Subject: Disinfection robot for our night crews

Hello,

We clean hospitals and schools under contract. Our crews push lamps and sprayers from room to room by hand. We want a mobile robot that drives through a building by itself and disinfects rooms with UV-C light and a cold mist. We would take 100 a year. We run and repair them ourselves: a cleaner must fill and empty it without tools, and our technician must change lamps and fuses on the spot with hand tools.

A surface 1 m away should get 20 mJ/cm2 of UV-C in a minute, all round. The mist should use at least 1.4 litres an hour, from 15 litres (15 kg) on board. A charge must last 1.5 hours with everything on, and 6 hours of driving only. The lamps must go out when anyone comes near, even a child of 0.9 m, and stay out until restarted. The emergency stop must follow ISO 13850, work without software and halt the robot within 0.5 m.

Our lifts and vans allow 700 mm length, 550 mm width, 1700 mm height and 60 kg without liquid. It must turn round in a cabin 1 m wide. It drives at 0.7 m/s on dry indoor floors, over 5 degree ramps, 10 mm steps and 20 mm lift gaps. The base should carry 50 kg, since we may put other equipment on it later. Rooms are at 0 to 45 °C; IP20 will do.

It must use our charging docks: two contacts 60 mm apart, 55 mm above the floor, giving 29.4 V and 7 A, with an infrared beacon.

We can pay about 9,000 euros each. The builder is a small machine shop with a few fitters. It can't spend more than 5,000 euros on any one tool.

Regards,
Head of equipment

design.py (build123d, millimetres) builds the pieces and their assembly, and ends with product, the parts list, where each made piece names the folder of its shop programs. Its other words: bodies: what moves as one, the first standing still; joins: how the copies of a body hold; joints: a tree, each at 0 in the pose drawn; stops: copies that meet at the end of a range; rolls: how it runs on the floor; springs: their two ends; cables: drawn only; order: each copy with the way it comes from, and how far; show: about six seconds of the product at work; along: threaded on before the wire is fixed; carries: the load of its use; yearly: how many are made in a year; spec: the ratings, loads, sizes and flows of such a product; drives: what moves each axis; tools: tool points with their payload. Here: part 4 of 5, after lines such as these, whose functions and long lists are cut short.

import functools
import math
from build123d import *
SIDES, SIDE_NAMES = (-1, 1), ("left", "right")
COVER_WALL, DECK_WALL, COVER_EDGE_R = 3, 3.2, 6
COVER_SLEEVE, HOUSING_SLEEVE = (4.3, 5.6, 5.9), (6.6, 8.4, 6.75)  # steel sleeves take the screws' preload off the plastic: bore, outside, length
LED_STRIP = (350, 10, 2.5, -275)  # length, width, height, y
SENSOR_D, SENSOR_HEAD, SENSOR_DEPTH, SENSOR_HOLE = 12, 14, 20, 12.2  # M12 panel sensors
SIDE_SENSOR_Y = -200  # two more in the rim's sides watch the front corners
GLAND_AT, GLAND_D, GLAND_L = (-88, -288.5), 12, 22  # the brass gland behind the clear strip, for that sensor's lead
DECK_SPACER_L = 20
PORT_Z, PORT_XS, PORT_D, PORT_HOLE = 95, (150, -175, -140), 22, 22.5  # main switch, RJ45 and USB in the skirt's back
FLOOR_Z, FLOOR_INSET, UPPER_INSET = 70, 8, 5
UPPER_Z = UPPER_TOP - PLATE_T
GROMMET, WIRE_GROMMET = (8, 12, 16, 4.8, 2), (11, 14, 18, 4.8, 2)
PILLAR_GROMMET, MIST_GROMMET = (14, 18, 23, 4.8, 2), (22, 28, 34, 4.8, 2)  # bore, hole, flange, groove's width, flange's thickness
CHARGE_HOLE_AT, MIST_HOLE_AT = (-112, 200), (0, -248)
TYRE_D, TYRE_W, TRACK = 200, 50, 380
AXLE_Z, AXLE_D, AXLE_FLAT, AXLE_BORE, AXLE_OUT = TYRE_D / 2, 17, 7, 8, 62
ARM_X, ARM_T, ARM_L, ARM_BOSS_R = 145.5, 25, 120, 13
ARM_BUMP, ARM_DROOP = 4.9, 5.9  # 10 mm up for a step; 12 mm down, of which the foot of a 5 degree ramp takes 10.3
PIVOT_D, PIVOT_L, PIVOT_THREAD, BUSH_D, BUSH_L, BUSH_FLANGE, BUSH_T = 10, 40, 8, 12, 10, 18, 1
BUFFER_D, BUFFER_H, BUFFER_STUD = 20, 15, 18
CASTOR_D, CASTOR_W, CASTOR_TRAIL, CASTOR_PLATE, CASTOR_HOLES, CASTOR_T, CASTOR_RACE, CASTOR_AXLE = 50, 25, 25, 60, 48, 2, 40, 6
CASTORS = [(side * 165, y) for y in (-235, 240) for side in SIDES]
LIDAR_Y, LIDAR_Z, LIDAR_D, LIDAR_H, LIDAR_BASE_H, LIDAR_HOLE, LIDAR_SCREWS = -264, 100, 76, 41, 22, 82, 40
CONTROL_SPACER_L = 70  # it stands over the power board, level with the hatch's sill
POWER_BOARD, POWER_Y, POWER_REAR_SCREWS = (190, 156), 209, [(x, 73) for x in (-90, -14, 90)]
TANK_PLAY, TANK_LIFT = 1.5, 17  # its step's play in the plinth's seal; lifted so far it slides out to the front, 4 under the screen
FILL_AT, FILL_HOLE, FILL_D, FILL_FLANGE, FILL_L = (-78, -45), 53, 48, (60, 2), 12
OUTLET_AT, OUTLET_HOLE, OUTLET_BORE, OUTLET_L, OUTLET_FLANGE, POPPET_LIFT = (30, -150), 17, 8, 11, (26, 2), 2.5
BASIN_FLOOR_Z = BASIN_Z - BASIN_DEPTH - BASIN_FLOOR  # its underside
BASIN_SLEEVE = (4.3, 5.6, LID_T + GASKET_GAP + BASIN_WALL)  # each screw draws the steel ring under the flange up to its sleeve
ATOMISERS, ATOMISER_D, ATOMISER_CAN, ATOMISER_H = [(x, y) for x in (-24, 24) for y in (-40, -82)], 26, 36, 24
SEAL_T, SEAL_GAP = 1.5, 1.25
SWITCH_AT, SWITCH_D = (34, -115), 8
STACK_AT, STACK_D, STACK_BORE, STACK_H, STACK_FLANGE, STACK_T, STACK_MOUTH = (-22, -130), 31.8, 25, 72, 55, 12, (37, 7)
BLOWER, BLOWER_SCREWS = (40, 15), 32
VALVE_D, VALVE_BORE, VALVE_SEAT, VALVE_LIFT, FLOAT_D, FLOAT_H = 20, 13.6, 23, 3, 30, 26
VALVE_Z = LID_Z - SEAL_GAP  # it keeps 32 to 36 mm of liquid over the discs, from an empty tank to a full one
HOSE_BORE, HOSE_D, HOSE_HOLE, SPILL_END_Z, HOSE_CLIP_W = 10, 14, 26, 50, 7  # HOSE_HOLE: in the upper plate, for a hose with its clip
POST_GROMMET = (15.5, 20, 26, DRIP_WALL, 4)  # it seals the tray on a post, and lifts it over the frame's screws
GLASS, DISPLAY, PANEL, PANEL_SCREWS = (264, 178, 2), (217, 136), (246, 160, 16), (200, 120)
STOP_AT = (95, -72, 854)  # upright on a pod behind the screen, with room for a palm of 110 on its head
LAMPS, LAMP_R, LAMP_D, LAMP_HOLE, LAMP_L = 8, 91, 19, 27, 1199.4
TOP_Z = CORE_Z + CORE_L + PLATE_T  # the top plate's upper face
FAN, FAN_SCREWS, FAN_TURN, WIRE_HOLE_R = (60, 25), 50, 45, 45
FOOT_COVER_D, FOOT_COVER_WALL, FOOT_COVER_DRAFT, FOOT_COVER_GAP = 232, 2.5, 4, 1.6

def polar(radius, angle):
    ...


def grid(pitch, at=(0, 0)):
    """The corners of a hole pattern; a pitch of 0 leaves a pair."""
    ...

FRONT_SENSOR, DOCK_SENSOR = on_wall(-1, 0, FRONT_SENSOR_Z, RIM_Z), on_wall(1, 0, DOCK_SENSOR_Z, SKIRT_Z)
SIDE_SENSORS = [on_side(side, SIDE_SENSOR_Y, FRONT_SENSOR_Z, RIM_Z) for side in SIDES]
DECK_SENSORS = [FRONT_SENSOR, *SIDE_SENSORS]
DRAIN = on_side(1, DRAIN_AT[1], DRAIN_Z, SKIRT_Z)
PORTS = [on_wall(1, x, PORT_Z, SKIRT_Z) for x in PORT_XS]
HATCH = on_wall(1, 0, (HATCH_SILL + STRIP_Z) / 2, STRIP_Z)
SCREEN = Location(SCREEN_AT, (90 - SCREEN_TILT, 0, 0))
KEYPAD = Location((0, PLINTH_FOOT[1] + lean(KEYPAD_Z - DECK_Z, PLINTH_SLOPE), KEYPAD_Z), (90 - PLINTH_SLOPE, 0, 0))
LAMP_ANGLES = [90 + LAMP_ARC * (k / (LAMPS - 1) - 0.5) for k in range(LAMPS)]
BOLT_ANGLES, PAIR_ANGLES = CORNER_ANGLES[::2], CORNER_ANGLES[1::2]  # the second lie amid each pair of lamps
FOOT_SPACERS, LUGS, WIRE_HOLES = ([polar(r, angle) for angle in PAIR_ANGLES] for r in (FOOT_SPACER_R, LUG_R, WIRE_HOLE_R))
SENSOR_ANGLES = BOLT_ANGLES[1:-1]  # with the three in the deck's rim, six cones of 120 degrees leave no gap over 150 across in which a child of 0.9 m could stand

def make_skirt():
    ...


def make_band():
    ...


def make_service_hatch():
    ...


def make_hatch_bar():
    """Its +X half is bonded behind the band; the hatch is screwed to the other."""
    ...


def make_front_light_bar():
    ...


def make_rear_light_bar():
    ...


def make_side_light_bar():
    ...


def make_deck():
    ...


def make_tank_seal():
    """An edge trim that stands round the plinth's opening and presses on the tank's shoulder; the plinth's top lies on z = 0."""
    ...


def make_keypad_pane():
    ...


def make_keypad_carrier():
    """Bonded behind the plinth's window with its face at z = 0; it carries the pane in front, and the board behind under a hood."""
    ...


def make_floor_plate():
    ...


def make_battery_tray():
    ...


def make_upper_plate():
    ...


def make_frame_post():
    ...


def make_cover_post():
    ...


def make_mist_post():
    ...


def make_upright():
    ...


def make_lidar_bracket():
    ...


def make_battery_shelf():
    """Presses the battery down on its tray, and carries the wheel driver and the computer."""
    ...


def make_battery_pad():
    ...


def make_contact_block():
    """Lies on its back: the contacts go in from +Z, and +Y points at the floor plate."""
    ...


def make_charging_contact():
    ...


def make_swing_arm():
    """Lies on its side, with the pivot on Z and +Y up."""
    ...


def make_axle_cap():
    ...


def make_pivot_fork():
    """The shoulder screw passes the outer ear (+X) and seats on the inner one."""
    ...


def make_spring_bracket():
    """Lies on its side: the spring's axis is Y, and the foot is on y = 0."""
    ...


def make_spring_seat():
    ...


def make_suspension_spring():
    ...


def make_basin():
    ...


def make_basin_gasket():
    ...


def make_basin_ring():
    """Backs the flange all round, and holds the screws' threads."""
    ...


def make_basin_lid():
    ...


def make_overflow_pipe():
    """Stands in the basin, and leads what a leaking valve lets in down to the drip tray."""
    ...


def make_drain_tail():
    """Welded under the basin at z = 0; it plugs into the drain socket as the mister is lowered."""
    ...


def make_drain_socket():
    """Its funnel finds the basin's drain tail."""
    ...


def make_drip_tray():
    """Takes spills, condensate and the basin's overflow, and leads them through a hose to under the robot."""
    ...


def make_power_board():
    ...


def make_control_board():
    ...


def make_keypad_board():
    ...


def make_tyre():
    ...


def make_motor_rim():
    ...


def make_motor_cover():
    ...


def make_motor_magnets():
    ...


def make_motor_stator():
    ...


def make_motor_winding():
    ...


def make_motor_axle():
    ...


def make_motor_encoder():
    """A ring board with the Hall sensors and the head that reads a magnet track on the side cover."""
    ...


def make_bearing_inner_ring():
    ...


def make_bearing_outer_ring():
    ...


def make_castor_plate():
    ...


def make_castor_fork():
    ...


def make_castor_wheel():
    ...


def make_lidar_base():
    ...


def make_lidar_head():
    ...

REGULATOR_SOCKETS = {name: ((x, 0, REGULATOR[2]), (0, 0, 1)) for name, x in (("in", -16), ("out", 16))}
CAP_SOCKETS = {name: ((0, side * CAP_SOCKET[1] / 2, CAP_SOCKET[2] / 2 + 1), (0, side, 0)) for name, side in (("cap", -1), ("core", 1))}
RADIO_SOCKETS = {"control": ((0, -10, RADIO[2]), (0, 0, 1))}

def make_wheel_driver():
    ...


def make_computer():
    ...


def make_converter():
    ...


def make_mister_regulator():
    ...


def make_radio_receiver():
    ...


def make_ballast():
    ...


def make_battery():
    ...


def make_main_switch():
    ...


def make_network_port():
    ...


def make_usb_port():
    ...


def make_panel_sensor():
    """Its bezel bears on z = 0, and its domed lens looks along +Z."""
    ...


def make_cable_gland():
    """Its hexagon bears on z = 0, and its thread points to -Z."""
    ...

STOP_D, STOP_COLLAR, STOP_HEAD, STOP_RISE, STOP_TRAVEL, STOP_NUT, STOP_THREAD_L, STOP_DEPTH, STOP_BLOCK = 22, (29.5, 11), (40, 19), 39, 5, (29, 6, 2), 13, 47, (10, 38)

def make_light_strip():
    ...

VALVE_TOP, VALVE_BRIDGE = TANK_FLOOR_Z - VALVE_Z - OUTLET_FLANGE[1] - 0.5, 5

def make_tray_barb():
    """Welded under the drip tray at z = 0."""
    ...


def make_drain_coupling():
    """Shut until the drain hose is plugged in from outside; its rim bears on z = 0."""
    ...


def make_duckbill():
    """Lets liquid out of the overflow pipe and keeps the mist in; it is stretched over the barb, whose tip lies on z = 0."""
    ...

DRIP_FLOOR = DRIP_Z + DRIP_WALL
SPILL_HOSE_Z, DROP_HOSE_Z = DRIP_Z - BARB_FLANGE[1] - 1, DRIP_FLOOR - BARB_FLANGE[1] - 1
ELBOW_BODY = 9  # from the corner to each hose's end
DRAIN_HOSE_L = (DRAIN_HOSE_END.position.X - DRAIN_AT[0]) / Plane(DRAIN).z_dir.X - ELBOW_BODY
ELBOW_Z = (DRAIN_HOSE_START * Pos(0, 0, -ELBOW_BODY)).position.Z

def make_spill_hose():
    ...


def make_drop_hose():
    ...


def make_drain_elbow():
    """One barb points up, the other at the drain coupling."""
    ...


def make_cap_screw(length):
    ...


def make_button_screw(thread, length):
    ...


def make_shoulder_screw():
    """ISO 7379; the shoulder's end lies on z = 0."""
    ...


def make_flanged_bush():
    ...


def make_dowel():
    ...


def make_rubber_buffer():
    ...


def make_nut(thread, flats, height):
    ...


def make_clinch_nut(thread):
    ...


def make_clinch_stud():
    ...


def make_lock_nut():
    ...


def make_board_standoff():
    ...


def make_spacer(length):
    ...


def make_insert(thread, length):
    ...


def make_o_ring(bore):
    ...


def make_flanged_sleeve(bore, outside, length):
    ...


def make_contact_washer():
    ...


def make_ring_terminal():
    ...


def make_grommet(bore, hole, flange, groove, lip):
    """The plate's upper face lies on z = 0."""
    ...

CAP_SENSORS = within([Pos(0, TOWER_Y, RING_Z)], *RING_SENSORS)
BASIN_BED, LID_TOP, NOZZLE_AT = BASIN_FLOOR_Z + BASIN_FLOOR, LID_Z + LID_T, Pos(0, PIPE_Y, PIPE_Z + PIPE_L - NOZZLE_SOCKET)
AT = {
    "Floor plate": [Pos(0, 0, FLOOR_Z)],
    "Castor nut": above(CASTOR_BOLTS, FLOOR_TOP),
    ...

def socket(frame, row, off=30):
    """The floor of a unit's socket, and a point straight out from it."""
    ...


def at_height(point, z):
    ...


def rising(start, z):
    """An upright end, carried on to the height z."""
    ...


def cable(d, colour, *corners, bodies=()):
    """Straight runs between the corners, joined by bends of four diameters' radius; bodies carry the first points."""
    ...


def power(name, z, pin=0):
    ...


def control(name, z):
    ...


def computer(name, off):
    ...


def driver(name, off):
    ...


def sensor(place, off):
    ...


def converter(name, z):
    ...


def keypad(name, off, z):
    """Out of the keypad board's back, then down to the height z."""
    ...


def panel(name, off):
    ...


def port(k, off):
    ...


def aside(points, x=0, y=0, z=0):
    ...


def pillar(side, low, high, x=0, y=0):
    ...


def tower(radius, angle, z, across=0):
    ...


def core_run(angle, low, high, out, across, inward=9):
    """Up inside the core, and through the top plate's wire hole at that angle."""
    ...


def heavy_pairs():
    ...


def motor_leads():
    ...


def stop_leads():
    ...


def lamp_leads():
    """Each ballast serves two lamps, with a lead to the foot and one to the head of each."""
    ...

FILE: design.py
def cap_leads():
    """The three sensors' leads run round inside the dome to one plug, and lie in a loop that lets the cap rise 200 mm to pull it."""
    inlet, outlet = (socket(AT["Cap socket"][0], CAP_SOCKETS[name], 16) for name in ("core", "cap"))
    run = core_run(PAIR_ANGLES[0], 218, TOP_Z + 42, 3.2, 0, 24)
    yield cable(4, "grey", *control("cap sensors", 182), *run, at_height(inlet[1], TOP_Z + 42), *inlet[::-1])
    for k, (place, angle) in enumerate(zip(CAP_SENSORS, SENSOR_ANGLES)):
        z, side = TOP_Z + 27 + 3 * k, -1 if k else 1
        end = 270 - 360 * (side > 0)
        steps = round(abs(end - angle) / 26)
        ring = [tower(110, angle + (end - angle) * step / steps, z) for step in range(1, steps)]
        loop = [tower(110, end - 24 * side, z), tower(118, end - 24 * side, TOP_Z + 6)]
        yield cable(2.5, "grey", *sensor(place, 12), *ring, *loop, *aside(outlet[::-1], x=3 * (1 - k)))
    run = core_run(PAIR_ANGLES[2], 222, TOP_Z + 15, -3.2, 0, 26)
    yield cable(2.5, "black", *control("fan", 186), *run, tower(FAN[0] / 2, FAN_TURN + 90, TOP_Z + 15, -3))


def mister_leads():
    """Each lead of the atomisers, blower and level switch lies in a loop in the drip tray, 400 mm long or more, so that it is plugged in with the mister above the plinth."""
    def looped(d, name, lane, z, *end):
        start = keypad(name, 20, z)
        return cable(d, "black", *start, (lane, start[-1].Y + 30, z), (lane, 24, z), (end[0][0] - math.copysign(14, lane), 24, z), *end)

    for k, (x, y) in enumerate(ATOMISERS):
        z = DRIP_FLOOR + 2 + 4 * (k % 2)
        yield looped(3, f"atomiser {k + 1}", math.copysign(74 - 5 * (k % 2), x), z, (x, y, z), (x, y, BASIN_FLOOR_Z - SEAL_GAP - ATOMISER_H))
    x, y, z = STACK_AT[0] + 7, STACK_AT[1] + BLOWER[0] / 2, DRIP_FLOOR + 10
    yield looped(2.5, "blower", -62, z, (x, y + 55, z), (x, y + 12, z + 4), (x, y + 12, BASIN_FLOOR_Z - STACK_T - 7), (x, y, BASIN_FLOOR_Z - STACK_T - 7))
    yield looped(2.5, "level", 62, z, (*SWITCH_AT, z), (*SWITCH_AT, BASIN_BED + SEAL_GAP - 12))

    def forward(name):
        """From under the hood, down in front of the tray and through the upper plate."""
        start = keypad(name, 20, 304)
        return [*start, *[(start[0].X / 2, MIST_HOLE_AT[1] + 3, z) for z in (276, 232)]]

    inlet, outlet = (rising(socket(AT["Mister regulator"][0], REGULATOR_SOCKETS[name]), 204) for name in ("in", "out"))
    yield cable(4, "grey", *forward("supply"), (40, MIST_HOLE_AT[1], 204), *outlet[::-1])
    yield cable(4, "grey", *inlet, (90, -190, 204), (88, -140, 236), (88, 110, 236), (88, 250, 176), *power("mister", 150)[::-1])
    yield cable(4, "grey", *forward("control"), (-10, -210, 222), (-24, -150, 236), (14, 0, 238), (14, 104, 238), (28, 150, 180), *control("keypad", 180)[::-1])


def side_sensor_leads():
    for side, name, place in zip(SIDES, SIDE_NAMES, SIDE_SENSORS):
        yield cable(3.2, "white", *sensor(place, 24), (side * 190, SIDE_SENSOR_Y + 12, 238), (side * 186, 70, 238), (side * 126, 104, 214), (side * 100, 160, 196), (side * 13, 200, 190),
                    *control(f"{name} sensor", 190)[::-1])


# Rails: the battery (40 Ah, 100 A fuse for its lead; 29.4 V full, 21 V flat) feeds the power board, where its plug is the isolator and the 50 A main fuse stands next to it; the dock charges it at 29.4 V, 7 A, through a 10 A fuse and a diode; off the dock, a bleeder keeps the contacts low.
#   Drives  battery, DC relay K1, soft-start MOSFETs, 30 A fuse, bleeder: wheel driver (2 x 15 A, 30 A peak); one lead through each hollow axle carries the phases, Hall sensors and encoder.
#           The driver brakes and holds electrically. A lead from each motor's terminals goes to the break contacts of K4 and K5, which short its phases when their coils are dead.
#           These coils and the driver's torque-off input hang between the stop button's two contacts, not on this rail: either contact, a switch-off or a flat battery
#           blocks the driver at once and shorts the phases some 10 ms later. The robot halts in about 0.3 m, creeps at 0.15 m/s on a 5 degree ramp, and can still be pushed.
#   Lamps   battery, DC relay K2, soft-start MOSFETs, a 7.5 A fuse for each of four twin ballasts, 3.7 A each (4.2 A when flat).
#   Mister  battery, relay K3, 7.5 A fuse (4.6 A when flat), regulator (24 V, 5 A): keypad board, which switches four atomisers (0.9 A each) and the blower, and reads the level switch.
#   Logic   battery, 5 A fuse, main switch (2.3 A): converter (12 V, 5 A) for the computer and the screen with its speaker; the computer gives the lidar 5 V, 0.5 A over USB.
#           Through a 2 A fuse, the relay coils and the control board (12 V for the tower fan, 5 V 1 A, 3.3 V): CAN to the wheel driver, serial to the computer and keypad, radio, light strip,
#           dock sensor and six person sensors.
# The stop button has two channels: one contact feeds all relay coils and the torque-off input, the other is the return of the MOSFETs' gates, of K4 and K5 and of that input.
# The control board reads each rail behind its relay and behind its MOSFETs, and the dock's contacts.
# Each person sensor holds its own line high while it is powered and sees nobody; a low line clears a latch that cuts the lamps until they are started anew.
# The processor reads these lines and the latch only through resistors, so that it can't override them.
CABLES = [
    *heavy_pairs(), *motor_leads(), *stop_leads(), *lamp_leads(), *cap_leads(), *mister_leads(), *side_sensor_leads(),
    cable(5, "grey", *power("control", 112), (-28, 190, 112), (-28, 112, 112), (-28, 112, 186), *control("power", 186)[::-1]),
    cable(3.5, "violet", *control("can", 184), (2, 104, 238), (2, 12, 238), *driver("can", 12)[::-1]),
    cable(3, "yellow", *driver("enable", 12), (21, 12, 244), (30, 104, 244), (56, 130, 190), *power("enable", 140)[::-1]),
    cable(3, "white", *control("strip", 176), (52, 140, 176), (24, 104, 245), (-20, -60, 245), (-100, -230, 244), (-206, -250, 238), (-206, -278, 238), (-150, -286, 238), (-110, LED_STRIP[3], 238),
          (-110, LED_STRIP[3], UPPER_Z - 1)),
    cable(3.2, "white", *sensor(FRONT_SENSOR, 14), (GLAND_AT[0] + 40, GLAND_AT[1] + 4, 275), (*GLAND_AT, 275), (*GLAND_AT, 216), (-80, -200, 216), (-84, -100, 240), (-84, 104, 240), (-12, 196, 174),
          *control("front sensor", 174)[::-1]),
    cable(3, "grey", *rising(socket(AT["Radio receiver"][0], RADIO_SOCKETS["control"]), 130), (-100, 196, 176), *control("radio", 176)[::-1]),
    cable(3, "grey", *sensor(DOCK_SENSOR, 14), (-6, 282, 140), (-6, 250, 168), (54, 246, 184), *control("dock", 184)[::-1]),
    cable(3.5, "grey", *computer("control", 30), *control("computer", 200)[::-1]),
    cable(4, "black", *power("converter", 120), (122, 220, 120), *converter("in", 120)[::-1]),
    cable(4, "black", *converter("computer", 140), (100, 140, 196), *computer("supply", 26)[::-1]),
    cable(4, "black", *converter("screen", 125), (140, 140, 192), *pillar(1, 200, 800, 0, -4.5), *panel("supply", 26)[::-1]),
    cable(5, "blue", *computer("screen", 44), (-128, 135, 184), *pillar(-1, 215, 760), *panel("network", 32)[::-1]),
    cable(2.5, "black", *panel("speaker", 20), *[(AT["Speaker"][0] * Pos(0, 0, z)).position for z in (-34, -18)]),
    cable(4, "black", (0, LIDAR_Y + LIDAR_D / 2, LIDAR_Z + 8), (0, -195, LIDAR_Z + 8), (86, -176, 84), (86, 104, 84), (66, 122, 150), *computer("lidar", 30)[::-1]),
    cable(4, "red", *port(0, 52), (126, 226, 110), *power("switch", 110)[::-1]),
    cable(5, "blue", *port(1, 66), (-86, 160, 166), *computer("network", 56)[::-1]),
    cable(4.5, "black", *port(2, 50), (-78, 176, 166), *computer("usb", 70)[::-1]),
]


# ================================================================ parts list
def made(folder, material, finish, **more):
    return {"folder": folder, "material": material, "finish": finish, **more}


def standard(name, finish="zinc steel", material=None):
    return {"bought": name, "finish": finish, **({"material": material} if material else {})}


def thread(male, d, pitch, z0, z1, at=(0, 0)):
    return {"male": male, "d": d, "pitch": pitch, "from": [*at, z0], "to": [*at, z1]}


def bought(name, material, finish, grams, *threads):
    return {"bought": name, "material": material, "finish": finish, "grams": grams, **({"threads": list(threads)} if threads else {})}


def grommet(bore, hole, flange, groove, _):
    return bought(f"push-in rubber grommet for a {hole} mm hole, bore {bore}, flange {flange}, {groove} mm panel", "rubber", "black rubber", round(flange ** 2 / 250, 1))


def hose(length):
    return {**bought(f"silicone hose {HOSE_BORE} x {HOSE_D}, {length:.0f} mm", "silicone", "white rubber", round(0.088 * length)), "tube": HOSE_D}


WHITE, GREY = "#e2e2ec paint", "#7b7d80 paint"
HUB_MOTOR = "brushless hub motor, direct drive, 200 x 50 rubber tyre, 24 V 150 W, 250 rpm, 30 N m peak, two 6003 bearings, Hall sensors and 4096 count encoder"
CASTOR = "swivel castor, top plate 60 x 60, 50 x 25 rubber, 80 kg"
LIDAR = "360 degree lidar scanner 5 V 2.5 W, 16 m, with brushless motor and encoder"
FLOAT_VALVE = "upright float valve M20, PP, with 2.6 mm orifice and FKM seat"
STOP_BUTTON = "emergency stop button 22 mm, 40 mm head, twist release, 2 NC"
PORT_THREAD = thread(True, PORT_D, 1.5, 0, -14)
SENSOR_THREAD = thread(True, SENSOR_D, 0.75, 0, -12)
TANK_OUTLET = "spin-weld tank outlet 13.4 mm with spring-loaded self-closing poppet, PP"
TRIM = "silicone edge trim with sealing lip, for a {} mm panel, {} mm long"
BUFFER = bought("rubber stop buffer 20 x 15, steel stud M6 x 18", "rubber", "black rubber", 12, thread(True, 6, 1, 0, -BUFFER_STUD))
SLEEVE = "flanged steel compression sleeve {} x {} x {}"
LAMP_SOCKET = bought("push-on G13 lamp socket, ceramic, 2 A", "ceramic", "white plastic", 16)
PIECES = {
    "Floor plate": made("floor_plate", "mild steel S235", "black paint"),
    "Castor nut": standard("CLINCH M6"),
    "Power board standoff": standard("STANDOFF M3x10"),
    "Grommet": grommet(*GROMMET),
    "Castor plate": bought(CASTOR, "zinc steel", "zinc steel", 86),
    "Castor fork": bought(CASTOR, "zinc steel", "zinc steel", 100),
    "Castor wheel": bought(CASTOR, "rubber", "black rubber", 45),
    "Castor screw, thread lock": standard("ISO7380 M6x12"),
    "Frame post": made("frame_post", "aluminium 6061-T6", "aluminium"),
    "Post foot screw, thread lock": standard("ISO4762 M6x16"),
    "Post head screw, thread lock": standard("ISO7380 M6x16"),
    "Cover post": made("cover_post", "aluminium 6061-T6", "aluminium"),
    "Cover post screw, thread lock": standard("ISO7380 M4x12"),
    "Pivot fork": made("pivot_fork", "aluminium 6061-T6", "aluminium"),
    "Fork dowel": standard("ISO2338 4x10"),
    "Fork screw, thread lock": standard("ISO4762 M6x16"),
    "Pivot screw, thread lock": bought("shoulder screw 10 x 40, M8, ISO 7379, 12.9", "alloy steel 12.9", "blackened steel", 39, thread(True, PIVOT_THREAD, 1.25, -2.8, -13)),
    "Swing arm": made("swing_arm", "aluminium 6061-T6", "aluminium"),
    "Pivot bush": bought("flanged plain bush 10 x 12 x 10, flange 18, plastic", "filled pa6 with solid lubricant", "dark grey plastic", 0.7),
    "Axle cap": made("axle_cap", "aluminium 6061-T6", "aluminium"),
    "Axle cap screw": standard("ISO4762 M6x25"),
    "Spring seat": made("spring_seat", "aluminium 6061-T6", "aluminium"),
    "Rebound buffer": BUFFER,
    "Bump buffer": BUFFER,
    "Suspension spring": made("suspension_spring", "spring steel", "blackened steel"),
    "Spring bracket": made("spring_bracket", "aluminium 6061-T6", "aluminium"),
    "Bracket screw, thread lock": standard("ISO4762 M6x16"),
    "Tyre": bought(HUB_MOTOR, "rubber", "black rubber", 620),
    "Motor rim": bought(HUB_MOTOR, "aluminium", "aluminium", 700),
    "Motor cover": bought(HUB_MOTOR, "aluminium", "aluminium", 210),
    "Motor rotor magnets": bought(HUB_MOTOR, "steel and neodymium", "nickel", 370),
    "Motor stator": bought(HUB_MOTOR, "electrical steel", "dark grey steel", 950),
    "Motor winding": bought(HUB_MOTOR, "copper", "copper", 420),
    "Motor axle": bought(HUB_MOTOR, "steel C45", "blackened steel", 140),
    "Motor encoder": bought(HUB_MOTOR, "FR4", "green plastic", 15),
    "Wheel bearing inner ring": bought(HUB_MOTOR, "bearing steel", "steel", 13),
    "Wheel bearing outer ring": bought(HUB_MOTOR, "bearing steel", "steel", 26),
    "Motor cover screw": bought(HUB_MOTOR, "steel", "zinc steel", 1.5),
    "Lidar bracket": made("lidar_bracket", "aluminium 5052-H32", "aluminium"),
    "Lidar base": bought(LIDAR, "PC", "black plastic", 110, *[thread(False, 3, 0.5, 0, 6, at) for at in grid((LIDAR_SCREWS, LIDAR_SCREWS))]),
    "Lidar head": bought(LIDAR, "PC", "black plastic", 80),
    "Lidar screw": standard("ISO7380 M3x6"),
    "Battery": bought("lithium NMC battery pack 24 V 40 Ah, 7 cells in series, with protection board, 100 A fuse and thermistor", "steel case", "#24407a paint", 7000),
    "Battery tray": made("battery_tray", "mild steel S235", "black paint"),
    "Tray screw, nylon patch": standard("ISO7380 M4x8"),
    "Battery shelf": made("battery_shelf", "aluminium 5052-H32", "aluminium"),
    "Battery pad": made("battery_pad", "foam", "black foam"),
    "Shelf stud": standard("STUD M4x12"),
    "Shelf nut": standard("ISO10511 M4"),
    "Sheet screw, thread lock": standard("ISO7380 M4x6"),
    "Wheel driver": bought("two-channel hub servo driver 24 V, 15 A each, 30 A peak, CAN, with isolated torque-off input", "aluminium", "black paint", 430),
    "Navigation computer": bought("fanless navigation computer 12 V 20 W with Wi-Fi, two RJ45 and USB", "aluminium", "dark grey paint", 620),
    "Converter": bought("step-down converter 24 V to 12 V 5 A, potted", "aluminium", "aluminium", 90),
    "Radio receiver": bought("433 MHz remote control receiver 5 V with aerial", "ABS", "black plastic", 35),
    "Unit screw, nylon patch": standard("ISO7380 M4x8"),
    "Power board": made("power_board", "FR4", "green plastic"),
    "Control board spacer": bought("male-female hexagon standoff M3 x 70 + 6, 5.5 across flats, brass", "brass", "brass", 15, thread(True, 3, 0.5, -0.75, -6), thread(False, 3, 0.5, 70, 64)),
    "Control board": made("control_board", "FR4", "green plastic"),
    "Board screw": standard("ISO7380 M3x6"),
    "Contact block": made("contact_block", "acetal (POM)", "black plastic"),
    "Block screw": standard("ISO7380 M4x16"),
    "Charging contact": made("charging_contact", "brass C360", "nickel"),
    "Contact washer": bought("large brass washer ISO7093 M6, 18 x 1.6", "brass", "brass", 3),
    "Ring terminal": bought("ring terminal M6, 2.5 mm2", "copper", "tin", 2),
    "Contact screw": standard("ISO4762 M6x12"),
    "Skirt": made("skirt", "ABS", GREY),
    "Band": made("band", "ABS", GREY),
    "Cover sleeve": bought(SLEEVE.format(*COVER_SLEEVE), "steel", "zinc steel", 1.1),
    "Cover screw": standard("ISO7380 M4x16"),
    "Hatch bar": made("hatch_bar", "aluminium 5052-H32", "aluminium"),
    "Service hatch": made("service_hatch", "aluminium 5052-H32", GREY),
    "Hatch screw, nylon patch": standard("ISO7380 M4x8"),
    "Main switch": bought("latching push switch 22 mm, on-off, 36 V DC 5 A", "stainless steel", "stainless steel", 30, PORT_THREAD),
    "Network port": bought("RJ45 panel socket, 22 mm", "PA6", "black plastic", 18, PORT_THREAD),
    "USB port": bought("USB 2.0 A panel socket, 22 mm", "PA6", "black plastic", 18, PORT_THREAD),
    "Drain coupling": bought("self-closing drain coupling, panel mount 22 mm, 10 mm barb, PP", "PP", "white plastic", 14, PORT_THREAD),
    "Port nut": bought("panel nut M22 x 1.5", "PA6", "black plastic", 1, thread(False, 22, 1.5, 0, 5)),
    "Dock sensor": bought("infrared dock receiver with rear range finder 5 V, M12, 0.03 to 3 m", "PC", "black plastic", 7, SENSOR_THREAD),
    "Upper plate": made("upper_plate", "aluminium 5052-H32", "aluminium"),
    "Pillar grommet": grommet(*PILLAR_GROMMET),
    "Mister grommet": grommet(*MIST_GROMMET),
    "Cable gland": bought("brass cable gland M12 x 1.5, for 3 to 6.5 mm", "brass", "brass", 13, thread(True, GLAND_D, 1.5, 0, -10)),
    "Gland nut": bought("brass lock nut M12 x 1.5", "brass", "brass", 2, thread(False, GLAND_D, 1.5, 0, 2.8)),
    "Tower nut": standard("CLINCH M6"),
    "Front light bar": made("front_light_bar", "acrylic", "clear"),
    "Rear light bar": made("rear_light_bar", "acrylic", "clear"),
    "Side light bar": made("side_light_bar", "acrylic", "clear"),
    "Light bar screw": standard("ISO7380 M3x20"),
    "Light strip": bought("self-adhesive RGB LED strip 5 V 2 W, 350 mm", "polyimide", "white plastic", 10),
    "Ballast": bought("twin electronic ballast 24 V DC (20 to 30 V), 2 x 40 W", "aluminium", "aluminium", 210),
    "Ballast screw, thread lock": standard("ISO7380 M4x8"),
    "Mister regulator": bought("buck-boost converter 18 to 36 V in, 24 V 5 A out, potted", "aluminium", "aluminium", 210),
    "Regulator screw, thread lock": standard("ISO7380 M4x8"),
    "Upright": made("upright", "aluminium 6061-T6", "aluminium"),
    "Mist post": made("mist_post", "aluminium 6061-T6", "aluminium"),
    "Plate screw, thread lock": standard("ISO4762 M6x16"),
    "Deck spacer": bought("male-female hexagon standoff M3 x 20 + 6, 5.5 across flats, brass", "brass", "brass", 4.5, thread(True, 3, 0.5, -0.75, -6), thread(False, 3, 0.5, 20, 14)),
    "Deck": made("deck", "ABS", WHITE),
    "Deck screw": standard("ISO7380 M3x8"),
    "Tank seal": bought(TRIM.format(DECK_WALL, 900), "silicone", "dark grey rubber", 32),
    "Keypad carrier": made("keypad_carrier", "ABS", "black plastic"),
    "Keypad insert": standard("INSERT M3x4"),
    "Keypad pane": made("keypad_pane", "acrylic", "black plastic"),
    "Keypad board": made("keypad_board", "FR4", "green plastic"),
    "Keypad screw": standard("ISO7380 M3x6"),
    "Basin": made("basin", "PP", "white plastic"),
    "Basin gasket": made("basin_gasket", "foam", "black foam"),  # closed-cell EPDM sponge
    "Basin lid": made("basin_lid", "PP", "white plastic"),
    "Basin ring": made("basin_ring", "stainless steel 316", "stainless steel"),
    "Basin sleeve": bought("flanged stainless compression sleeve {} x {} x {:.1f}".format(*BASIN_SLEEVE), "stainless steel", "stainless steel", 1.8),
    "Basin screw": standard("ISO7380 M4x20", "stainless steel"),
    "Overflow pipe": made("overflow_pipe", "PP", "white plastic"),
    "Overflow duckbill": bought("push-on duckbill valve for a 10 mm barb, silicone", "silicone", "white rubber", 2),
    "Drain tail": made("drain_tail", "PP", "white plastic"),
    "Drain O-ring": standard("ORING 10x2", "black rubber", "rubber FKM"),
    "Drip tray": made("drip_tray", "PP", "white plastic"),
    "Post grommet": grommet(*POST_GROMMET),
    "Tray barb": bought("spin-weld hose barb 10 mm, PP", "PP", "white plastic", 2),
    "Spill hose": hose(SPILL_HOSE_Z - SPILL_END_Z),
    "Drain socket": made("drain_socket", "PP", "white plastic"),
    "Drop hose": hose(DROP_HOSE_Z - ELBOW_Z - ELBOW_BODY),
    "Drain elbow": bought("hose elbow 10 mm, PP", "PP", "white plastic", 4),
    "Drain hose": hose(DRAIN_HOSE_L),
    "Hose clip": bought("stainless ear hose clip 14.5", "stainless steel", "stainless steel", 2),
    "Air stack": made("air_stack", "PP", "white plastic"),
    "Mist blower": bought("blower fan 40 x 40 x 15, 24 V 3 W, IP67", "PBT", "black plastic", 25),
    "Blower screw": standard("TAPPING 2.9x25", "stainless steel"),
    "Atomiser": bought("ultrasonic atomiser 1.7 MHz, 20 mm disc, 24 V 22 W, 400 ml/h, with its driver", "PP", "black plastic", 55, thread(True, ATOMISER_D, 1.5, 0, 11)),
    "Atomiser seal": bought("flat seal 26 x 35 x 1.5, FKM", "rubber FKM", "black rubber", 1),
    "Atomiser nut": bought("panel nut M26 x 1.5", "PP", "white plastic", 1, thread(False, 26, 1.5, 0, 5)),
    "Level switch": bought("reed float switch, PP, M8", "PP", "white plastic", 9, thread(True, SWITCH_D, 1.25, 0, -12)),
    "Level switch seal": bought("flat seal 8 x 15 x 1.5, FKM", "rubber FKM", "black rubber", 0.3),
    "Level switch nut": bought("panel nut M8 x 1.25", "PP", "white plastic", 1, thread(False, 8, 1.25, 0, 4)),
    "Float valve body": bought(FLOAT_VALVE, "PP", "white plastic", 16, thread(True, VALVE_D, 1.5, 2, VALVE_TOP)),
    "Valve float": bought(FLOAT_VALVE, "PP", "white plastic", 6),
    "Valve seal": bought("flat seal 20 x 32 x 1.5, FKM", "rubber FKM", "black rubber", 1.3),
    "Valve nut": bought("panel nut M20 x 1.5", "PP", "white plastic", 1, thread(False, 20, 1.5, 0, 5)),
    "Pipe socket": made("pipe_socket", "PP", "white plastic"),
    "Pipe O-ring": standard("ORING 48x2", "black rubber", "rubber FKM"),
    "Tank buffer": BUFFER,
    "Tank": made("tank", "PP", "#dfe1ee paint"),
    "Level window": made("level_window", "PP", "#1c1e22 plastic"),
    "Tank outlet": bought(TANK_OUTLET, "PP", "white plastic", 3),
    "Outlet poppet": bought(TANK_OUTLET, "PP", "white plastic", 1),
    "Outlet O-ring": standard("ORING 10x2", "black rubber", "rubber FKM"),
    "Fill neck": bought("spin-weld flush fill port 48 mm, PP", "PP", "white plastic", 5, thread(False, FILL_D, 3, FILL_FLANGE[1], FILL_FLANGE[1] - FILL_L)),
    "Fill cap": bought("vented flush screw plug 48 mm, PP", "PP", "white plastic", 9, thread(True, FILL_D, 3, 0, -FILL_L)),
    "Mist pipe": made("mist_pipe", "PVC", "#dcdcf2 paint"),
    "Nozzle": made("nozzle", "ASA", WHITE, inside="dark grey plastic"),
    "Left pillar": made("left_pillar", "ABS", WHITE),
    "Right pillar": made("right_pillar", "ABS", WHITE),
    "Screen housing": made("screen_housing", "PETG", WHITE),
    "Housing sleeve": bought(SLEEVE.format(*HOUSING_SLEEVE), "steel", "zinc steel", 1.7),
    "Housing screw": standard("ISO7380 M6x20"),
    "Speaker": bought("speaker 40 mm, 4 ohm 3 W", "steel", "black paint", 28),
    "Emergency stop body": bought(STOP_BUTTON, "PA6", "yellow plastic", 14, thread(True, STOP_D, 1.5, -0.5, -13)),
    "Emergency stop head": bought(STOP_BUTTON, "PA6", "red plastic", 14),
    "Emergency stop contacts": bought(STOP_BUTTON, "PA6", "grey plastic", 28),
    "Emergency stop nut": bought(STOP_BUTTON, "PA6", "grey plastic", 4, thread(False, STOP_D, 1.5, -8, -2)),
    "Screen bezel": made("screen_bezel", "PETG", WHITE),
    "Bezel insert": standard("INSERT M4x6"),
    "Bezel screw": standard("ISO7380 M4x40"),
    "Touch screen": bought("10.1 inch touch screen with display computer and camera, 12 V 10 W", "glass and aluminium", "#15171a plastic", 720, *[thread(False, 4, 0.7, -GLASS[2] - PANEL[2], 7 - GLASS[2] - PANEL[2], at) for at in grid(PANEL_SCREWS)]),
    "Screen screw": standard("ISO7380 M4x8"),
    "Tower core": made("tower_core", "aluminium 6063-T6", "polished aluminium"),
    "Foot plate": made("foot_plate", "aluminium 5052-H32", "aluminium"),
    "Core foot screw, thread lock": standard("ISO4762 M6x16"),
    "Tower screw, thread lock": standard("ISO4762 M6x16"),
    "Lower lamp socket": LAMP_SOCKET,
    "Lower socket screw": standard("ISO7380 M3x8"),
    "Foot spacer": bought("male-female hexagon standoff M3 x 40 + 6, 5.5 across flats, brass", "brass", "brass", 9, thread(True, 3, 0.5, -0.75, -6), thread(False, 3, 0.5, 40, 34)),
    "Foot cover": made("foot_cover", "ASA", WHITE),
    "Rim seal": bought(TRIM.format(FOOT_COVER_WALL, 720), "silicone", "white rubber", 24),
    "Core seal": bought(TRIM.format(FOOT_COVER_WALL, 400), "silicone", "white rubber", 14),
    "Lamp boot": {**bought("silicone stretch boot for a 19 mm tube and a 27 mm hole, 1 mm wall", "silicone", "white rubber", 1.4), "flexible": True},
    "Foot cover screw": standard("ISO7380 M3x8"),
    "Lamp clip": made("lamp_clip", "stainless spring steel 301", "stainless steel", flexible=True),
    "Clip screw": standard("ISO7380 M3x6"),
    "Top plate": made("top_plate", "aluminium 5052-H32", "aluminium"),
    "Core head screw, thread lock": standard("ISO4762 M6x16"),
    "Wire grommet": grommet(*WIRE_GROMMET),

    "Tower fan": bought("axial fan 60 x 60 x 25, 12 V 2 W", "PBT", "black plastic", 55),
    "Fan screw": standard("ISO7380 M3x30"),
    "Cap socket": bought("keyed and latching 9-way wire-to-wire socket in a screw-down holder", "PA6", "black plastic", 11),
    "Cap socket screw": standard("ISO7380 M4x8"),
    "Person sensor": bought("passive infrared person sensor 5 V, M12, 120 degree lens, 8 m, with a contact that opens on alarm or loss of supply", "stainless steel", "#b4b8c0 plastic", 9, SENSOR_THREAD),
    "Sensor nut": bought("panel nut M12 x 0.75", "stainless steel", "stainless steel", 1, thread(False, 12, 0.75, 0, 2.5)),
    "UV lamp": bought("UV-C quartz tube lamp 40 W, 19 x 1199, G13", "glass", "clear", 170),
    "Upper lamp socket": LAMP_SOCKET,
    "Upper socket screw": standard("ISO7380 M3x8"),
    "Cap ring": made("cap_ring", "ASA", WHITE),
    "Cap insert": standard("INSERT M4x6"),
    "Cap dome": made("cap_dome", "ASA", WHITE),
    "Cap screw": standard("ISO7380 M4x12"),
}


def every(*pieces):
    return [f"{piece}-{k + 1}" for piece in pieces for k in range(len(AT[piece]))]


def share(k, count, *pieces):
    """The k-th of count equal shares of the pieces' copies: one side's, or one corner's."""
    return [name for piece in pieces for names in [every(piece)] for name in names[k * len(names) // count:(k + 1) * len(names) // count]]


def joined(piece, other, how):
    """Each copy of piece, joined to its share of the other's copies."""
    names, others = every(piece), every(other)
    return [[name, others[k * len(others) // len(names)], how] for k, name in enumerate(names)]


CORNER_NAMES = ("front left", "front right", "rear left", "rear right")
STATOR = ("Motor axle", "Motor stator", "Motor winding", "Motor encoder", "Wheel bearing inner ring")
ROTOR = ("Tyre", "Motor rim", "Motor cover", "Motor rotor magnets", "Wheel bearing outer ring", "Motor cover screw")
BODIES = {
    "frame": ["Floor plate-1"],
    **{f"{side} arm": [*share(k, 2, "Swing arm", "Pivot bush", "Axle cap", "Axle cap screw", "Rebound buffer", *STATOR), f"Spring seat-{k + 1}"] for k, side in enumerate(SIDE_NAMES)},
    **{f"{side} wheel": share(k, 2, *ROTOR) for k, side in enumerate(SIDE_NAMES)},
    **{f"{corner} fork": share(k, 4, "Castor fork") for k, corner in enumerate(CORNER_NAMES)},
    **{f"{corner} castor": share(k, 4, "Castor wheel") for k, corner in enumerate(CORNER_NAMES)},
    "lidar head": ["Lidar head-1"],
    "float": ["Valve float-1"],
    "stop head": ["Emergency stop head-1"],
}
JOINTS = [
    *[{"name": f"{name} suspension", "type": "hinge", "on": "frame", "moves": f"{name} arm", "at": [side * ARM_X, -ARM_L, AXLE_Z], "axis": [1, 0, 0], "range": [-ARM_DROOP, ARM_BUMP]}
      for name, side in zip(SIDE_NAMES, SIDES)],
    *[{"name": f"{name} wheel", "type": "hinge", "on": f"{name} arm", "moves": f"{name} wheel", "at": [side * TRACK / 2, 0, AXLE_Z], "axis": [1, 0, 0]} for name, side in zip(SIDE_NAMES, SIDES)],
    *[{"name": f"{name} swivel", "type": "hinge", "on": "frame", "moves": f"{name} fork", "at": [x, y, FLOOR_Z], "axis": [0, 0, 1]} for name, (x, y) in zip(CORNER_NAMES, CASTORS)],
    *[{"name": f"{name} castor", "type": "hinge", "on": f"{name} fork", "moves": f"{name} castor", "at": [x, y + CASTOR_TRAIL, CASTOR_D / 2], "axis": [1, 0, 0]} for name, (x, y) in zip(CORNER_NAMES, CASTORS)],
    {"name": "lidar", "type": "hinge", "on": "frame", "moves": "lidar head", "at": [0, LIDAR_Y, LIDAR_Z], "axis": [0, 0, 1]},
    {"name": "float valve", "type": "slide", "on": "frame", "moves": "float", "at": [*OUTLET_AT, VALVE_Z - VALVE_SEAT], "axis": [0, 0, 1], "range": [0, VALVE_LIFT], "holds_by": "load"},
    {"name": "emergency stop", "type": "slide", "on": "frame", "moves": "stop head", "at": list(STOP_AT), "axis": [0, 0, -1], "range": [0, STOP_TRAVEL],
     "holds_by": ["Emergency stop head-1", "Emergency stop body-1"]},
]
JOINS = [
    *[join for piece, other in (("Castor nut", "Floor plate"), ("Power board standoff", "Floor plate"), ("Shelf stud", "Battery shelf"),
                                ("Tower nut", "Upper plate"), ("Fork dowel", "Pivot fork"), ("Pivot bush", "Swing arm"), ("Keypad insert", "Keypad carrier"), ("Bezel insert", "Screen bezel"), ("Cap insert", "Cap ring"))
      for join in joined(piece, other, "press")],
    *[join for piece, other in (("Battery pad", "Battery shelf"), ("Light strip", "Upper plate"), ("Keypad carrier", "Deck"), ("Keypad pane", "Keypad carrier"), ("Speaker", "Screen housing"),
                                ("Hatch bar", "Band"), ("Nozzle", "Mist pipe"), ("Cap dome", "Cap ring"))
      for join in joined(piece, other, "glue")],
    # Polypropylene is spin welded at the round fittings, and hot-plate welded at the window.
    *[join for piece, other in (("Level window", "Tank"), ("Tank outlet", "Tank"), ("Fill neck", "Tank"), ("Air stack", "Basin"), ("Overflow pipe", "Basin"), ("Drain tail", "Basin"),
                                ("Pipe socket", "Basin lid"), ("Tray barb", "Drip tray"), ("Drain socket", "Drip tray"))
      for join in joined(piece, other, "weld")],
    *[[clip, f"UV lamp-{k % LAMPS + 1}", "clamp"] for k, clip in enumerate(every("Lamp clip"))],
    *[join for piece, other in (("Grommet", "Floor plate"), ("Pillar grommet", "Upper plate"), ("Mister grommet", "Upper plate"), ("Post grommet", "Drip tray"), ("Wire grommet", "Top plate"),
                                ("Core seal", "Foot cover"), ("Tank seal", "Deck"))
      for join in joined(piece, other, "snap")],
    *[[f"{line}-1", other, how] for k, (line, barb) in enumerate((("Spill hose", "Tray barb"), ("Drop hose", "Drain socket"), ("Drop hose", "Drain elbow"), ("Drain hose", "Drain elbow"), ("Drain hose", "Drain coupling")))
      for other, how in ((f"{barb}-1", "press"), (f"Hose clip-{k + 1}", "clamp"))],
    *[join for piece, other in (("Lamp boot", "UV lamp"), ("Post grommet", "Mist post"), ("Overflow duckbill", "Overflow pipe")) for join in joined(piece, other, "press")],
    *joined("Tank buffer", "Tank", "rests"),
    ["Mist pipe-1", "Pipe O-ring-1", "press"],  # a push fit on the O-ring, which a hand pulls off
]


# ================================================================ order of assembly
TOP, UNDER, REAR, FRONT = [0, 0, 1], [0, 0, -1], [0, 1, 0], [0, -1, 0]


def put(names, way=None, travel=60):
    names = every(names) if isinstance(names, str) else names
    return {"put": names, **({"from": list(way), "travel": travel} if way else {})}


def group(name, steps, way, travel):
    return [{"group": name, "steps": steps}, put([f"@{name}"], way, travel)]


def normal(place, sign=1):
    return [round(sign * v, 6) for v in Plane(place).z_dir]


def fitted_sensors(places, first):
    return [put([f"{piece}-{k}"], normal(at, sign), 40) for k, at in enumerate(places, first) for piece, sign in (("Person sensor", 1), ("Sensor nut", -1))]


def suspension(k):
    name, out, mine = SIDE_NAMES[k], [SIDES[k], 0, 0], lambda *pieces: share(k, 2, *pieces)
    return [
        *group(f"{name} fork", [put(mine("Pivot fork")), put(mine("Fork dowel"), UNDER)], TOP, 60),
        put(mine("Fork screw, thread lock"), UNDER, 80),
        *group(f"{name} arm", [put(mine("Swing arm")), put(mine("Pivot bush")[:1], [-1, 0, 0]), put(mine("Pivot bush")[1:], [1, 0, 0]), put(mine("Rebound buffer"), UNDER), put([f"Spring seat-{k + 1}"], TOP),
                               put(mine(*STATOR, *ROTOR), TOP, 150), put(mine("Axle cap"), TOP, 120), put(mine("Axle cap screw"), TOP, 120)], TOP, 220),
        put(mine("Pivot screw, thread lock"), out, 130),
        put(mine("Suspension spring"), TOP, 120),
        *group(f"{name} bracket", [put(mine("Bump buffer")), put([f"Spring seat-{k + 3}"], TOP), put(mine("Spring bracket"), TOP, 120)], TOP, 150),
        put(mine("Bracket screw, thread lock"), UNDER, 80),
    ]


# Service: fuses, the battery's plug and the plugs of the upper half are just inside the hatch. The drain coupling empties basin and tank (50 minutes from full), and rinses them.
# The cap is unplugged and put aside to change a lamp. The tank shuts itself as it is lifted, and slides out to the front without tools, to be filled or washed.
# With the pipe pulled and the four buffers out, the mister lifts out of the plinth on the slack of its leads; no hose is fast to it.
# Battery and running gear are workshop jobs, with the robot drained and on a stand: the pack comes out from below, and the upper half lifts off once the frame posts' lower screws are out.
ORDER = [
    put("Floor plate"), put("Castor nut", TOP), put("Power board standoff", UNDER), put("Grommet", TOP),
    *[put(share(k, 4, "Castor plate", "Castor fork", "Castor wheel"), UNDER, 80) for k in range(4)], put("Castor screw, thread lock", UNDER, 80),
    put("Contact block", UNDER, 80), put("Block screw", TOP),
    *suspension(0), *suspension(1),
    *group("lidar", [put(["Lidar base-1", "Lidar head-1"]), put("Lidar bracket", UNDER), put("Lidar screw", UNDER)], TOP, 150),
    *group("shelf", [put("Battery shelf"), put(every("Shelf stud", "Battery pad"), UNDER, 140)], TOP, 150),
    put("Sheet screw, thread lock", TOP, 150), put(every("Wheel driver", "Navigation computer", "Converter", "Radio receiver", "Power board"), TOP, 170),
    put([*every("Unit screw, nylon patch", "Shelf nut", "Control board spacer"), *every("Board screw")[:len(POWER_REAR_SCREWS)]], TOP, 170),
    put("Control board", TOP, 100), put(every("Board screw")[len(POWER_REAR_SCREWS):], TOP, 100),
    put("Battery", UNDER, 170), put("Battery tray", UNDER), put("Tray screw, nylon patch", UNDER),
    put(every("Frame post", "Cover post"), TOP, 200), put(every("Post foot screw, thread lock", "Cover post screw, thread lock"), UNDER, 90),
    *group("skirt", [put("Skirt"), put(every("Main switch", "Network port", "USB port", "Dock sensor"), normal(PORTS[0])), put([*every("Port nut")[:-1], every("Sensor nut")[-1]], normal(PORTS[0], -1), 40)], TOP, 240),
    put("Drain coupling", normal(DRAIN), 80), put(every("Port nut")[-1:], normal(DRAIN, -1), 55),
    *group("band", [put("Band"), put("Hatch bar", normal(HATCH, -1))], TOP, 130), put("Cover sleeve", TOP, 140), put("Cover screw", TOP, 140),
    put("Charging contact", REAR), put("Contact washer", FRONT, 30), put("Ring terminal", FRONT, 30), put("Contact screw", FRONT, 40),
    *group("upper plate", [put("Upper plate"), put(every("Tower nut", "Front light bar", "Rear light bar", "Side light bar", "Light strip", "Ballast", "Mister regulator", "Cable gland"), UNDER),
                           put(every("Light bar screw", "Ballast screw, thread lock", "Regulator screw, thread lock"), UNDER),
                           put(every("Upright", "Mist post", "Deck spacer", "Pillar grommet", "Mister grommet", "Gland nut"), TOP), put("Plate screw, thread lock", UNDER)], TOP, 80),
    put("Post head screw, thread lock", TOP, 560),
    # The tray's hoses are clipped on at the bench and go down with it; the hose to the coupling is fitted from the open underside.
    *group("drip tray", [put("Drip tray"), put(every("Post grommet", "Drain socket"), TOP), put("Tray barb", UNDER), put(every("Spill hose", "Drop hose"), UNDER), put(every("Hose clip")[:2], UNDER, 240)], TOP, 240),
    put(["Hose clip-3"], UNDER), put("Drain elbow", UNDER), {**put("Drain hose"), "in_place": "threaded"}, {**put(every("Hose clip")[3:]), "in_place": "threaded"},
    *group("deck", [put("Deck"), put("Tank seal", TOP), *fitted_sensors(DECK_SENSORS, len(CAP_SENSORS) + 1),
                    *group("keypad", [put("Keypad carrier"), put("Keypad insert", normal(KEYPAD, -1)), put("Keypad board", normal(KEYPAD, -1)), put("Keypad screw", normal(KEYPAD, -1))], normal(KEYPAD, -1), 60),
                    put("Keypad pane", normal(KEYPAD), 80)], TOP, 560),
    put("Deck screw", TOP),
    # The keypad board's plugs are made through the empty plinth, with the mister held above it.
    *group("mister", [put("Basin"), put(every("Air stack", "Overflow pipe", "Drain tail"), UNDER, 100), put(every("Overflow duckbill", "Drain O-ring", "Mist blower"), UNDER), put("Blower screw", UNDER),
                      put("Atomiser seal", UNDER), put("Atomiser", UNDER), put("Atomiser nut", TOP, 100),
                      put("Level switch seal", TOP, 100), put("Level switch", TOP, 110), put("Level switch nut", UNDER), put("Basin gasket", TOP),
                      *group("lid", [put("Basin lid"), put("Pipe socket", TOP), put("Pipe O-ring", TOP), put("Valve seal", UNDER), put(["Float valve body-1", "Valve float-1"], UNDER), put("Valve nut", TOP)], TOP, 80),
                      put("Basin ring", UNDER, 140), put("Basin sleeve", TOP), put("Basin screw", TOP)], TOP, 520),
    put("Tank buffer", TOP, 400),
    put(every("Left pillar", "Right pillar"), TOP, 380),
    *group("housing", [put("Screen housing"), put("Speaker", FRONT, 140), put(["Emergency stop body-1", "Emergency stop head-1"], TOP, 120),
                       *[{**put(name), "path": [[0, 0, -drop], [0, -140, 0]]} for name, drop in (("Emergency stop nut", 20), ("Emergency stop contacts", 5))]], TOP, 90),
    put("Housing sleeve", REAR, 150), put("Housing screw", REAR, 150),
    *group("screen", [put("Screen bezel"), put("Bezel insert", normal(SCREEN, -1)), put("Touch screen", normal(SCREEN)), put("Screen screw", normal(SCREEN, -1))], normal(SCREEN), 80),
    put("Bezel screw", normal(SCREEN, -1), 160),
    *group("tower", [put("Tower core"), put("Foot plate", UNDER), put("Core foot screw, thread lock", UNDER), put(every("Lower lamp socket", "Foot spacer"), TOP, 1250), put("Lower socket screw", TOP, 1250)], TOP, 900),
    put("Tower screw, thread lock", TOP, 1250), *group("foot cover", [put("Foot cover"), put("Rim seal", UNDER), put("Core seal", TOP)], TOP, 1200), put("Foot cover screw", TOP, 1200),
    *[put([f"{piece}-{k + 1}", f"{piece}-{k + 1 + LAMPS}"], [*polar(1, angle), 0], 60) for k, angle in enumerate(LAMP_ANGLES) for piece in ("Lamp clip", "Clip screw")],
    *group("pipe", [put("Mist pipe"), put("Nozzle", TOP)], TOP, 1100),
    *group("top", [put("Top plate"), put(every("Tower fan", "Wire grommet", "Cap socket"), TOP), put(every("Fan screw", "Cap socket screw"), TOP)], TOP, 60),
    put("Core head screw, thread lock", TOP),
    # Each lamp, with its boot stretched over the cap and on the tube, snaps into its clips from the side and slides down into its socket.
    *[step for k, angle in enumerate(LAMP_ANGLES, 1) for step in ({"group": f"lamp {k}", "steps": [put([f"UV lamp-{k}"]), {**put([f"Lamp boot-{k}"]), "in_place": "opened"}]},
                                                                  {"put": [f"@lamp {k}"], "path": [[0, 0, 55], [*polar(80, angle), 0]]})],
    put("Upper lamp socket", TOP), put("Upper socket screw", TOP),
    *group("cap", [put("Cap ring"), put("Cap insert", UNDER), *fitted_sensors(CAP_SENSORS, 1), put("Cap dome", TOP)], TOP, 80),
    *[{"put": [name], "path": [[0, 0, -60], [*(3 * v for v in at), 0]]} for name, at in zip(every("Cap screw"), LUGS)],
    put("Service hatch", normal(HATCH)), put("Hatch screw, nylon patch", normal(HATCH)),
    {"group": "tank", "steps": [put("Tank"), put("Level window", FRONT), put(every("Tank outlet", "Outlet poppet"), UNDER), put("Fill neck", TOP), put("Outlet O-ring", UNDER), put("Fill cap", TOP)]},
    {"put": ["@tank"], "path": [[0, 0, TANK_LIFT], [0, -360, 0]]},
]


if __name__ == "__main__":
    assembly = Compound(children=[
        *[at * piece for piece in [make_floor_plate()] for at in AT["Floor plate"]],  # Floor plate
        *[at * piece for piece in [make_clinch_nut(6)] for at in AT["Castor nut"]],  # Castor nut
        *[at * piece for piece in [make_board_standoff()] for at in AT["Power board standoff"]],  # Power board standoff
        *[at * piece for piece in [make_grommet(*GROMMET)] for at in AT["Grommet"]],  # Grommet
        *[at * piece for piece in [make_castor_plate()] for at in AT["Castor plate"]],  # Castor plate
        *[at * piece for piece in [make_castor_fork()] for at in AT["Castor fork"]],  # Castor fork
        *[at * piece for piece in [make_castor_wheel()] for at in AT["Castor wheel"]],  # Castor wheel
        *[at * piece for piece in [make_button_screw(6, 12)] for at in AT["Castor screw, thread lock"]],  # Castor screw, thread lock
        *[at * piece for piece in [make_frame_post()] for at in AT["Frame post"]],  # Frame post
        *[at * piece for piece in [make_cap_screw(16)] for at in AT["Post foot screw, thread lock"]],  # Post foot screw, thread lock
        *[at * piece for piece in [make_button_screw(6, 16)] for at in AT["Post head screw, thread lock"]],  # Post head screw, thread lock
        *[at * piece for piece in [make_cover_post()] for at in AT["Cover post"]],  # Cover post
        *[at * piece for piece in [make_button_screw(4, 12)] for at in AT["Cover post screw, thread lock"]],  # Cover post screw, thread lock
        *[at * piece for piece in [make_pivot_fork()] for at in AT["Pivot fork"]],  # Pivot fork
        *[at * piece for piece in [make_dowel()] for at in AT["Fork dowel"]],  # Fork dowel
        *[at * piece for piece in [make_cap_screw(16)] for at in AT["Fork screw, thread lock"]],  # Fork screw, thread lock
        *[at * piece for piece in [make_shoulder_screw()] for at in AT["Pivot screw, thread lock"]],  # Pivot screw, thread lock
        *[at * piece for piece in [make_swing_arm()] for at in AT["Swing arm"]],  # Swing arm
        *[at * piece for piece in [make_flanged_bush()] for at in AT["Pivot bush"]],  # Pivot bush
        *[at * piece for piece in [make_axle_cap()] for at in AT["Axle cap"]],  # Axle cap
        *[at * piece for piece in [make_cap_screw(25)] for at in AT["Axle cap screw"]],  # Axle cap screw
        *[at * piece for piece in [make_spring_seat()] for at in AT["Spring seat"]],  # Spring seat
        *[at * piece for piece in [make_rubber_buffer()] for at in AT["Rebound buffer"]],  # Rebound buffer
        *[at * piece for piece in [make_rubber_buffer()] for at in AT["Bump buffer"]],  # Bump buffer
        *[at * piece for piece in [make_suspension_spring()] for at in AT["Suspension spring"]],  # Suspension spring
        *[at * piece for piece in [make_spring_bracket()] for at in AT["Spring bracket"]],  # Spring bracket
        *[at * piece for piece in [make_cap_screw(16)] for at in AT["Bracket screw, thread lock"]],  # Bracket screw, thread lock
        *[at * piece for piece in [make_tyre()] for at in AT["Tyre"]],  # Tyre
        *[at * piece for piece in [make_motor_rim()] for at in AT["Motor rim"]],  # Motor rim
        *[at * piece for piece in [make_motor_cover()] for at in AT["Motor cover"]],  # Motor cover
        *[at * piece for piece in [make_motor_magnets()] for at in AT["Motor rotor magnets"]],  # Motor rotor magnets
        *[at * piece for piece in [make_motor_stator()] for at in AT["Motor stator"]],  # Motor stator
        *[at * piece for piece in [make_motor_winding()] for at in AT["Motor winding"]],  # Motor winding
        *[at * piece for piece in [make_motor_axle()] for at in AT["Motor axle"]],  # Motor axle
        *[at * piece for piece in [make_motor_encoder()] for at in AT["Motor encoder"]],  # Motor encoder
        *[at * piece for piece in [make_bearing_inner_ring()] for at in AT["Wheel bearing inner ring"]],  # Wheel bearing inner ring
        *[at * piece for piece in [make_bearing_outer_ring()] for at in AT["Wheel bearing outer ring"]],  # Wheel bearing outer ring
        *[at * piece for piece in [make_button_screw(4, 12)] for at in AT["Motor cover screw"]],  # Motor cover screw
        *[at * piece for piece in [make_lidar_bracket()] for at in AT["Lidar bracket"]],  # Lidar bracket
        *[at * piece for piece in [make_lidar_base()] for at in AT["Lidar base"]],  # Lidar base
        *[at * piece for piece in [make_lidar_head()] for at in AT["Lidar head"]],  # Lidar head
        *[at * piece for piece in [make_button_screw(3, 6)] for at in AT["Lidar screw"]],  # Lidar screw
        *[at * piece for piece in [make_battery()] for at in AT["Battery"]],  # Battery
        *[at * piece for piece in [make_battery_tray()] for at in AT["Battery tray"]],  # Battery tray
        *[at * piece for piece in [make_button_screw(4, 8)] for at in AT["Tray screw, nylon patch"]],  # Tray screw, nylon patch
        *[at * piece for piece in [make_battery_shelf()] for at in AT["Battery shelf"]],  # Battery shelf
        *[at * piece for piece in [make_battery_pad()] for at in AT["Battery pad"]],  # Battery pad
        *[at * piece for piece in [make_clinch_stud()] for at in AT["Shelf stud"]],  # Shelf stud
        *[at * piece for piece in [make_lock_nut()] for at in AT["Shelf nut"]],  # Shelf nut
        *[at * piece for piece in [make_button_screw(4, 6)] for at in AT["Sheet screw, thread lock"]],  # Sheet screw, thread lock
        *[at * piece for piece in [make_wheel_driver()] for at in AT["Wheel driver"]],  # Wheel driver
        *[at * piece for piece in [make_computer()] for at in AT["Navigation computer"]],  # Navigation computer
        *[at * piece for piece in [make_converter()] for at in AT["Converter"]],  # Converter
        *[at * piece for piece in [make_radio_receiver()] for at in AT["Radio receiver"]],  # Radio receiver
        *[at * piece for piece in [make_button_screw(4, 8)] for at in AT["Unit screw, nylon patch"]],  # Unit screw, nylon patch
        *[at * piece for piece in [make_power_board()] for at in AT["Power board"]],  # Power board
        *[at * piece for piece in [make_spacer(CONTROL_SPACER_L)] for at in AT["Control board spacer"]],  # Control board spacer
        *[at * piece for piece in [make_control_board()] for at in AT["Control board"]],  # Control board
        *[at * piece for piece in [make_button_screw(3, 6)] for at in AT["Board screw"]],  # Board screw
        *[at * piece for piece in [make_contact_block()] for at in AT["Contact block"]],  # Contact block
        *[at * piece for piece in [make_button_screw(4, 16)] for at in AT["Block screw"]],  # Block screw
        *[at * piece for piece in [make_charging_contact()] for at in AT["Charging contact"]],  # Charging contact
        *[at * piece for piece in [make_contact_washer()] for at in AT["Contact washer"]],  # Contact washer
        *[at * piece for piece in [make_ring_terminal()] for at in AT["Ring terminal"]],  # Ring terminal
        *[at * piece for piece in [make_cap_screw(12)] for at in AT["Contact screw"]],  # Contact screw
        *[at * piece for piece in [make_skirt()] for at in AT["Skirt"]],  # Skirt
        *[at * piece for piece in [make_band()] for at in AT["Band"]],  # Band
        *[at * piece for piece in [make_flanged_sleeve(*COVER_SLEEVE)] for at in AT["Cover sleeve"]],  # Cover sleeve
        *[at * piece for piece in [make_button_screw(4, 16)] for at in AT["Cover screw"]],  # Cover screw
        *[at * piece for piece in [make_hatch_bar()] for at in AT["Hatch bar"]],  # Hatch bar
        *[at * piece for piece in [make_service_hatch()] for at in AT["Service hatch"]],  # Service hatch
        *[at * piece for piece in [make_button_screw(4, 8)] for at in AT["Hatch screw, nylon patch"]],  # Hatch screw, nylon patch
        *[at * piece for piece in [make_main_switch()] for at in AT["Main switch"]],  # Main switch
        *[at * piece for piece in [make_network_port()] for at in AT["Network port"]],  # Network port
        *[at * piece for piece in [make_usb_port()] for at in AT["USB port"]],  # USB port
        *[at * piece for piece in [make_drain_coupling()] for at in AT["Drain coupling"]],  # Drain coupling
        *[at * piece for piece in [make_nut(22, 27, 5)] for at in AT["Port nut"]],  # Port nut
        *[at * piece for piece in [make_panel_sensor()] for at in AT["Dock sensor"]],  # Dock sensor
        *[at * piece for piece in [make_upper_plate()] for at in AT["Upper plate"]],  # Upper plate
        *[at * piece for piece in [make_grommet(*PILLAR_GROMMET)] for at in AT["Pillar grommet"]],  # Pillar grommet
        *[at * piece for piece in [make_grommet(*MIST_GROMMET)] for at in AT["Mister grommet"]],  # Mister grommet
        *[at * piece for piece in [make_cable_gland()] for at in AT["Cable gland"]],  # Cable gland
        *[at * piece for piece in [make_nut(12, 15, 2.8)] for at in AT["Gland nut"]],  # Gland nut
        *[at * piece for piece in [make_clinch_nut(6)] for at in AT["Tower nut"]],  # Tower nut
        *[at * piece for piece in [make_front_light_bar()] for at in AT["Front light bar"]],  # Front light bar
        *[at * piece for piece in [make_rear_light_bar()] for at in AT["Rear light bar"]],  # Rear light bar
        *[at * piece for piece in [make_side_light_bar()] for at in AT["Side light bar"]],  # Side light bar
        *[at * piece for piece in [make_button_screw(3, 20)] for at in AT["Light bar screw"]],  # Light bar screw
        *[at * piece for piece in [make_light_strip()] for at in AT["Light strip"]],  # Light strip
        *[at * piece for piece in [make_ballast()] for at in AT["Ballast"]],  # Ballast
        *[at * piece for piece in [make_button_screw(4, 8)] for at in AT["Ballast screw, thread lock"]],  # Ballast screw, thread lock
        *[at * piece for piece in [make_mister_regulator()] for at in AT["Mister regulator"]],  # Mister regulator
        *[at * piece for piece in [make_button_screw(4, 8)] for at in AT["Regulator screw, thread lock"]],  # Regulator screw, thread lock
        *[at * piece for piece in [make_upright()] for at in AT["Upright"]],  # Upright
        *[at * piece for piece in [make_mist_post()] for at in AT["Mist post"]],  # Mist post
        *[at * piece for piece in [make_cap_screw(16)] for at in AT["Plate screw, thread lock"]],  # Plate screw, thread lock
        *[at * piece for piece in [make_spacer(DECK_SPACER_L)] for at in AT["Deck spacer"]],  # Deck spacer
        *[at * piece for piece in [make_deck()] for at in AT["Deck"]],  # Deck
        *[at * piece for piece in [make_button_screw(3, 8)] for at in AT["Deck screw"]],  # Deck screw
        *[at * piece for piece in [make_tank_seal()] for at in AT["Tank seal"]],  # Tank seal
        *[at * piece for piece in [make_keypad_carrier()] for at in AT["Keypad carrier"]],  # Keypad carrier
        *[at * piece for piece in [make_insert(3, 4)] for at in AT["Keypad insert"]],  # Keypad insert
        *[at * piece for piece in [make_keypad_pane()] for at in AT["Keypad pane"]],  # Keypad pane
        *[at * piece for piece in [make_keypad_board()] for at in AT["Keypad board"]],  # Keypad board
        *[at * piece for piece in [make_button_screw(3, 6)] for at in AT["Keypad screw"]],  # Keypad screw
        *[at * piece for piece in [make_basin()] for at in AT["Basin"]],  # Basin
        *[at * piece for piece in [make_basin_gasket()] for at in AT["Basin gasket"]],  # Basin gasket
        *[at * piece for piece in [make_basin_lid()] for at in AT["Basin lid"]],  # Basin lid
        *[at * piece for piece in [make_basin_ring()] for at in AT["Basin ring"]],  # Basin ring
        *[at * piece for piece in [make_flanged_sleeve(*BASIN_SLEEVE)] for at in AT["Basin sleeve"]],  # Basin sleeve
        *[at * piece for piece in [make_button_screw(4, 20)] for at in AT["Basin screw"]],  # Basin screw
        *[at * piece for piece in [make_overflow_pipe()] for at in AT["Overflow pipe"]],  # Overflow pipe
        *[at * piece for piece in [make_duckbill()] for at in AT["Overflow duckbill"]],  # Overflow duckbill
        *[at * piece for piece in [make_drain_tail()] for at in AT["Drain tail"]],  # Drain tail
        *[at * piece for piece in [make_o_ring(10)] for at in AT["Drain O-ring"]],  # Drain O-ring
        *[at * piece for piece in [make_drip_tray()] for at in AT["Drip tray"]],  # Drip tray
        *[at * piece for piece in [make_grommet(*POST_GROMMET)] for at in AT["Post grommet"]],  # Post grommet
        *[at * piece for piece in [make_tray_barb()] for at in AT["Tray barb"]],  # Tray barb
        *[at * piece for piece in [make_spill_hose()] for at in AT["Spill hose"]],  # Spill hose
        *[at * piece for piece in [make_drain_socket()] for at in AT["Drain socket"]],  # Drain socket
        *[at * piece for piece in [make_drop_hose()] for at in AT["Drop hose"]],  # Drop hose
        *[at * piece for piece in [make_drain_elbow()] for at in AT["Drain elbow"]],  # Drain elbow
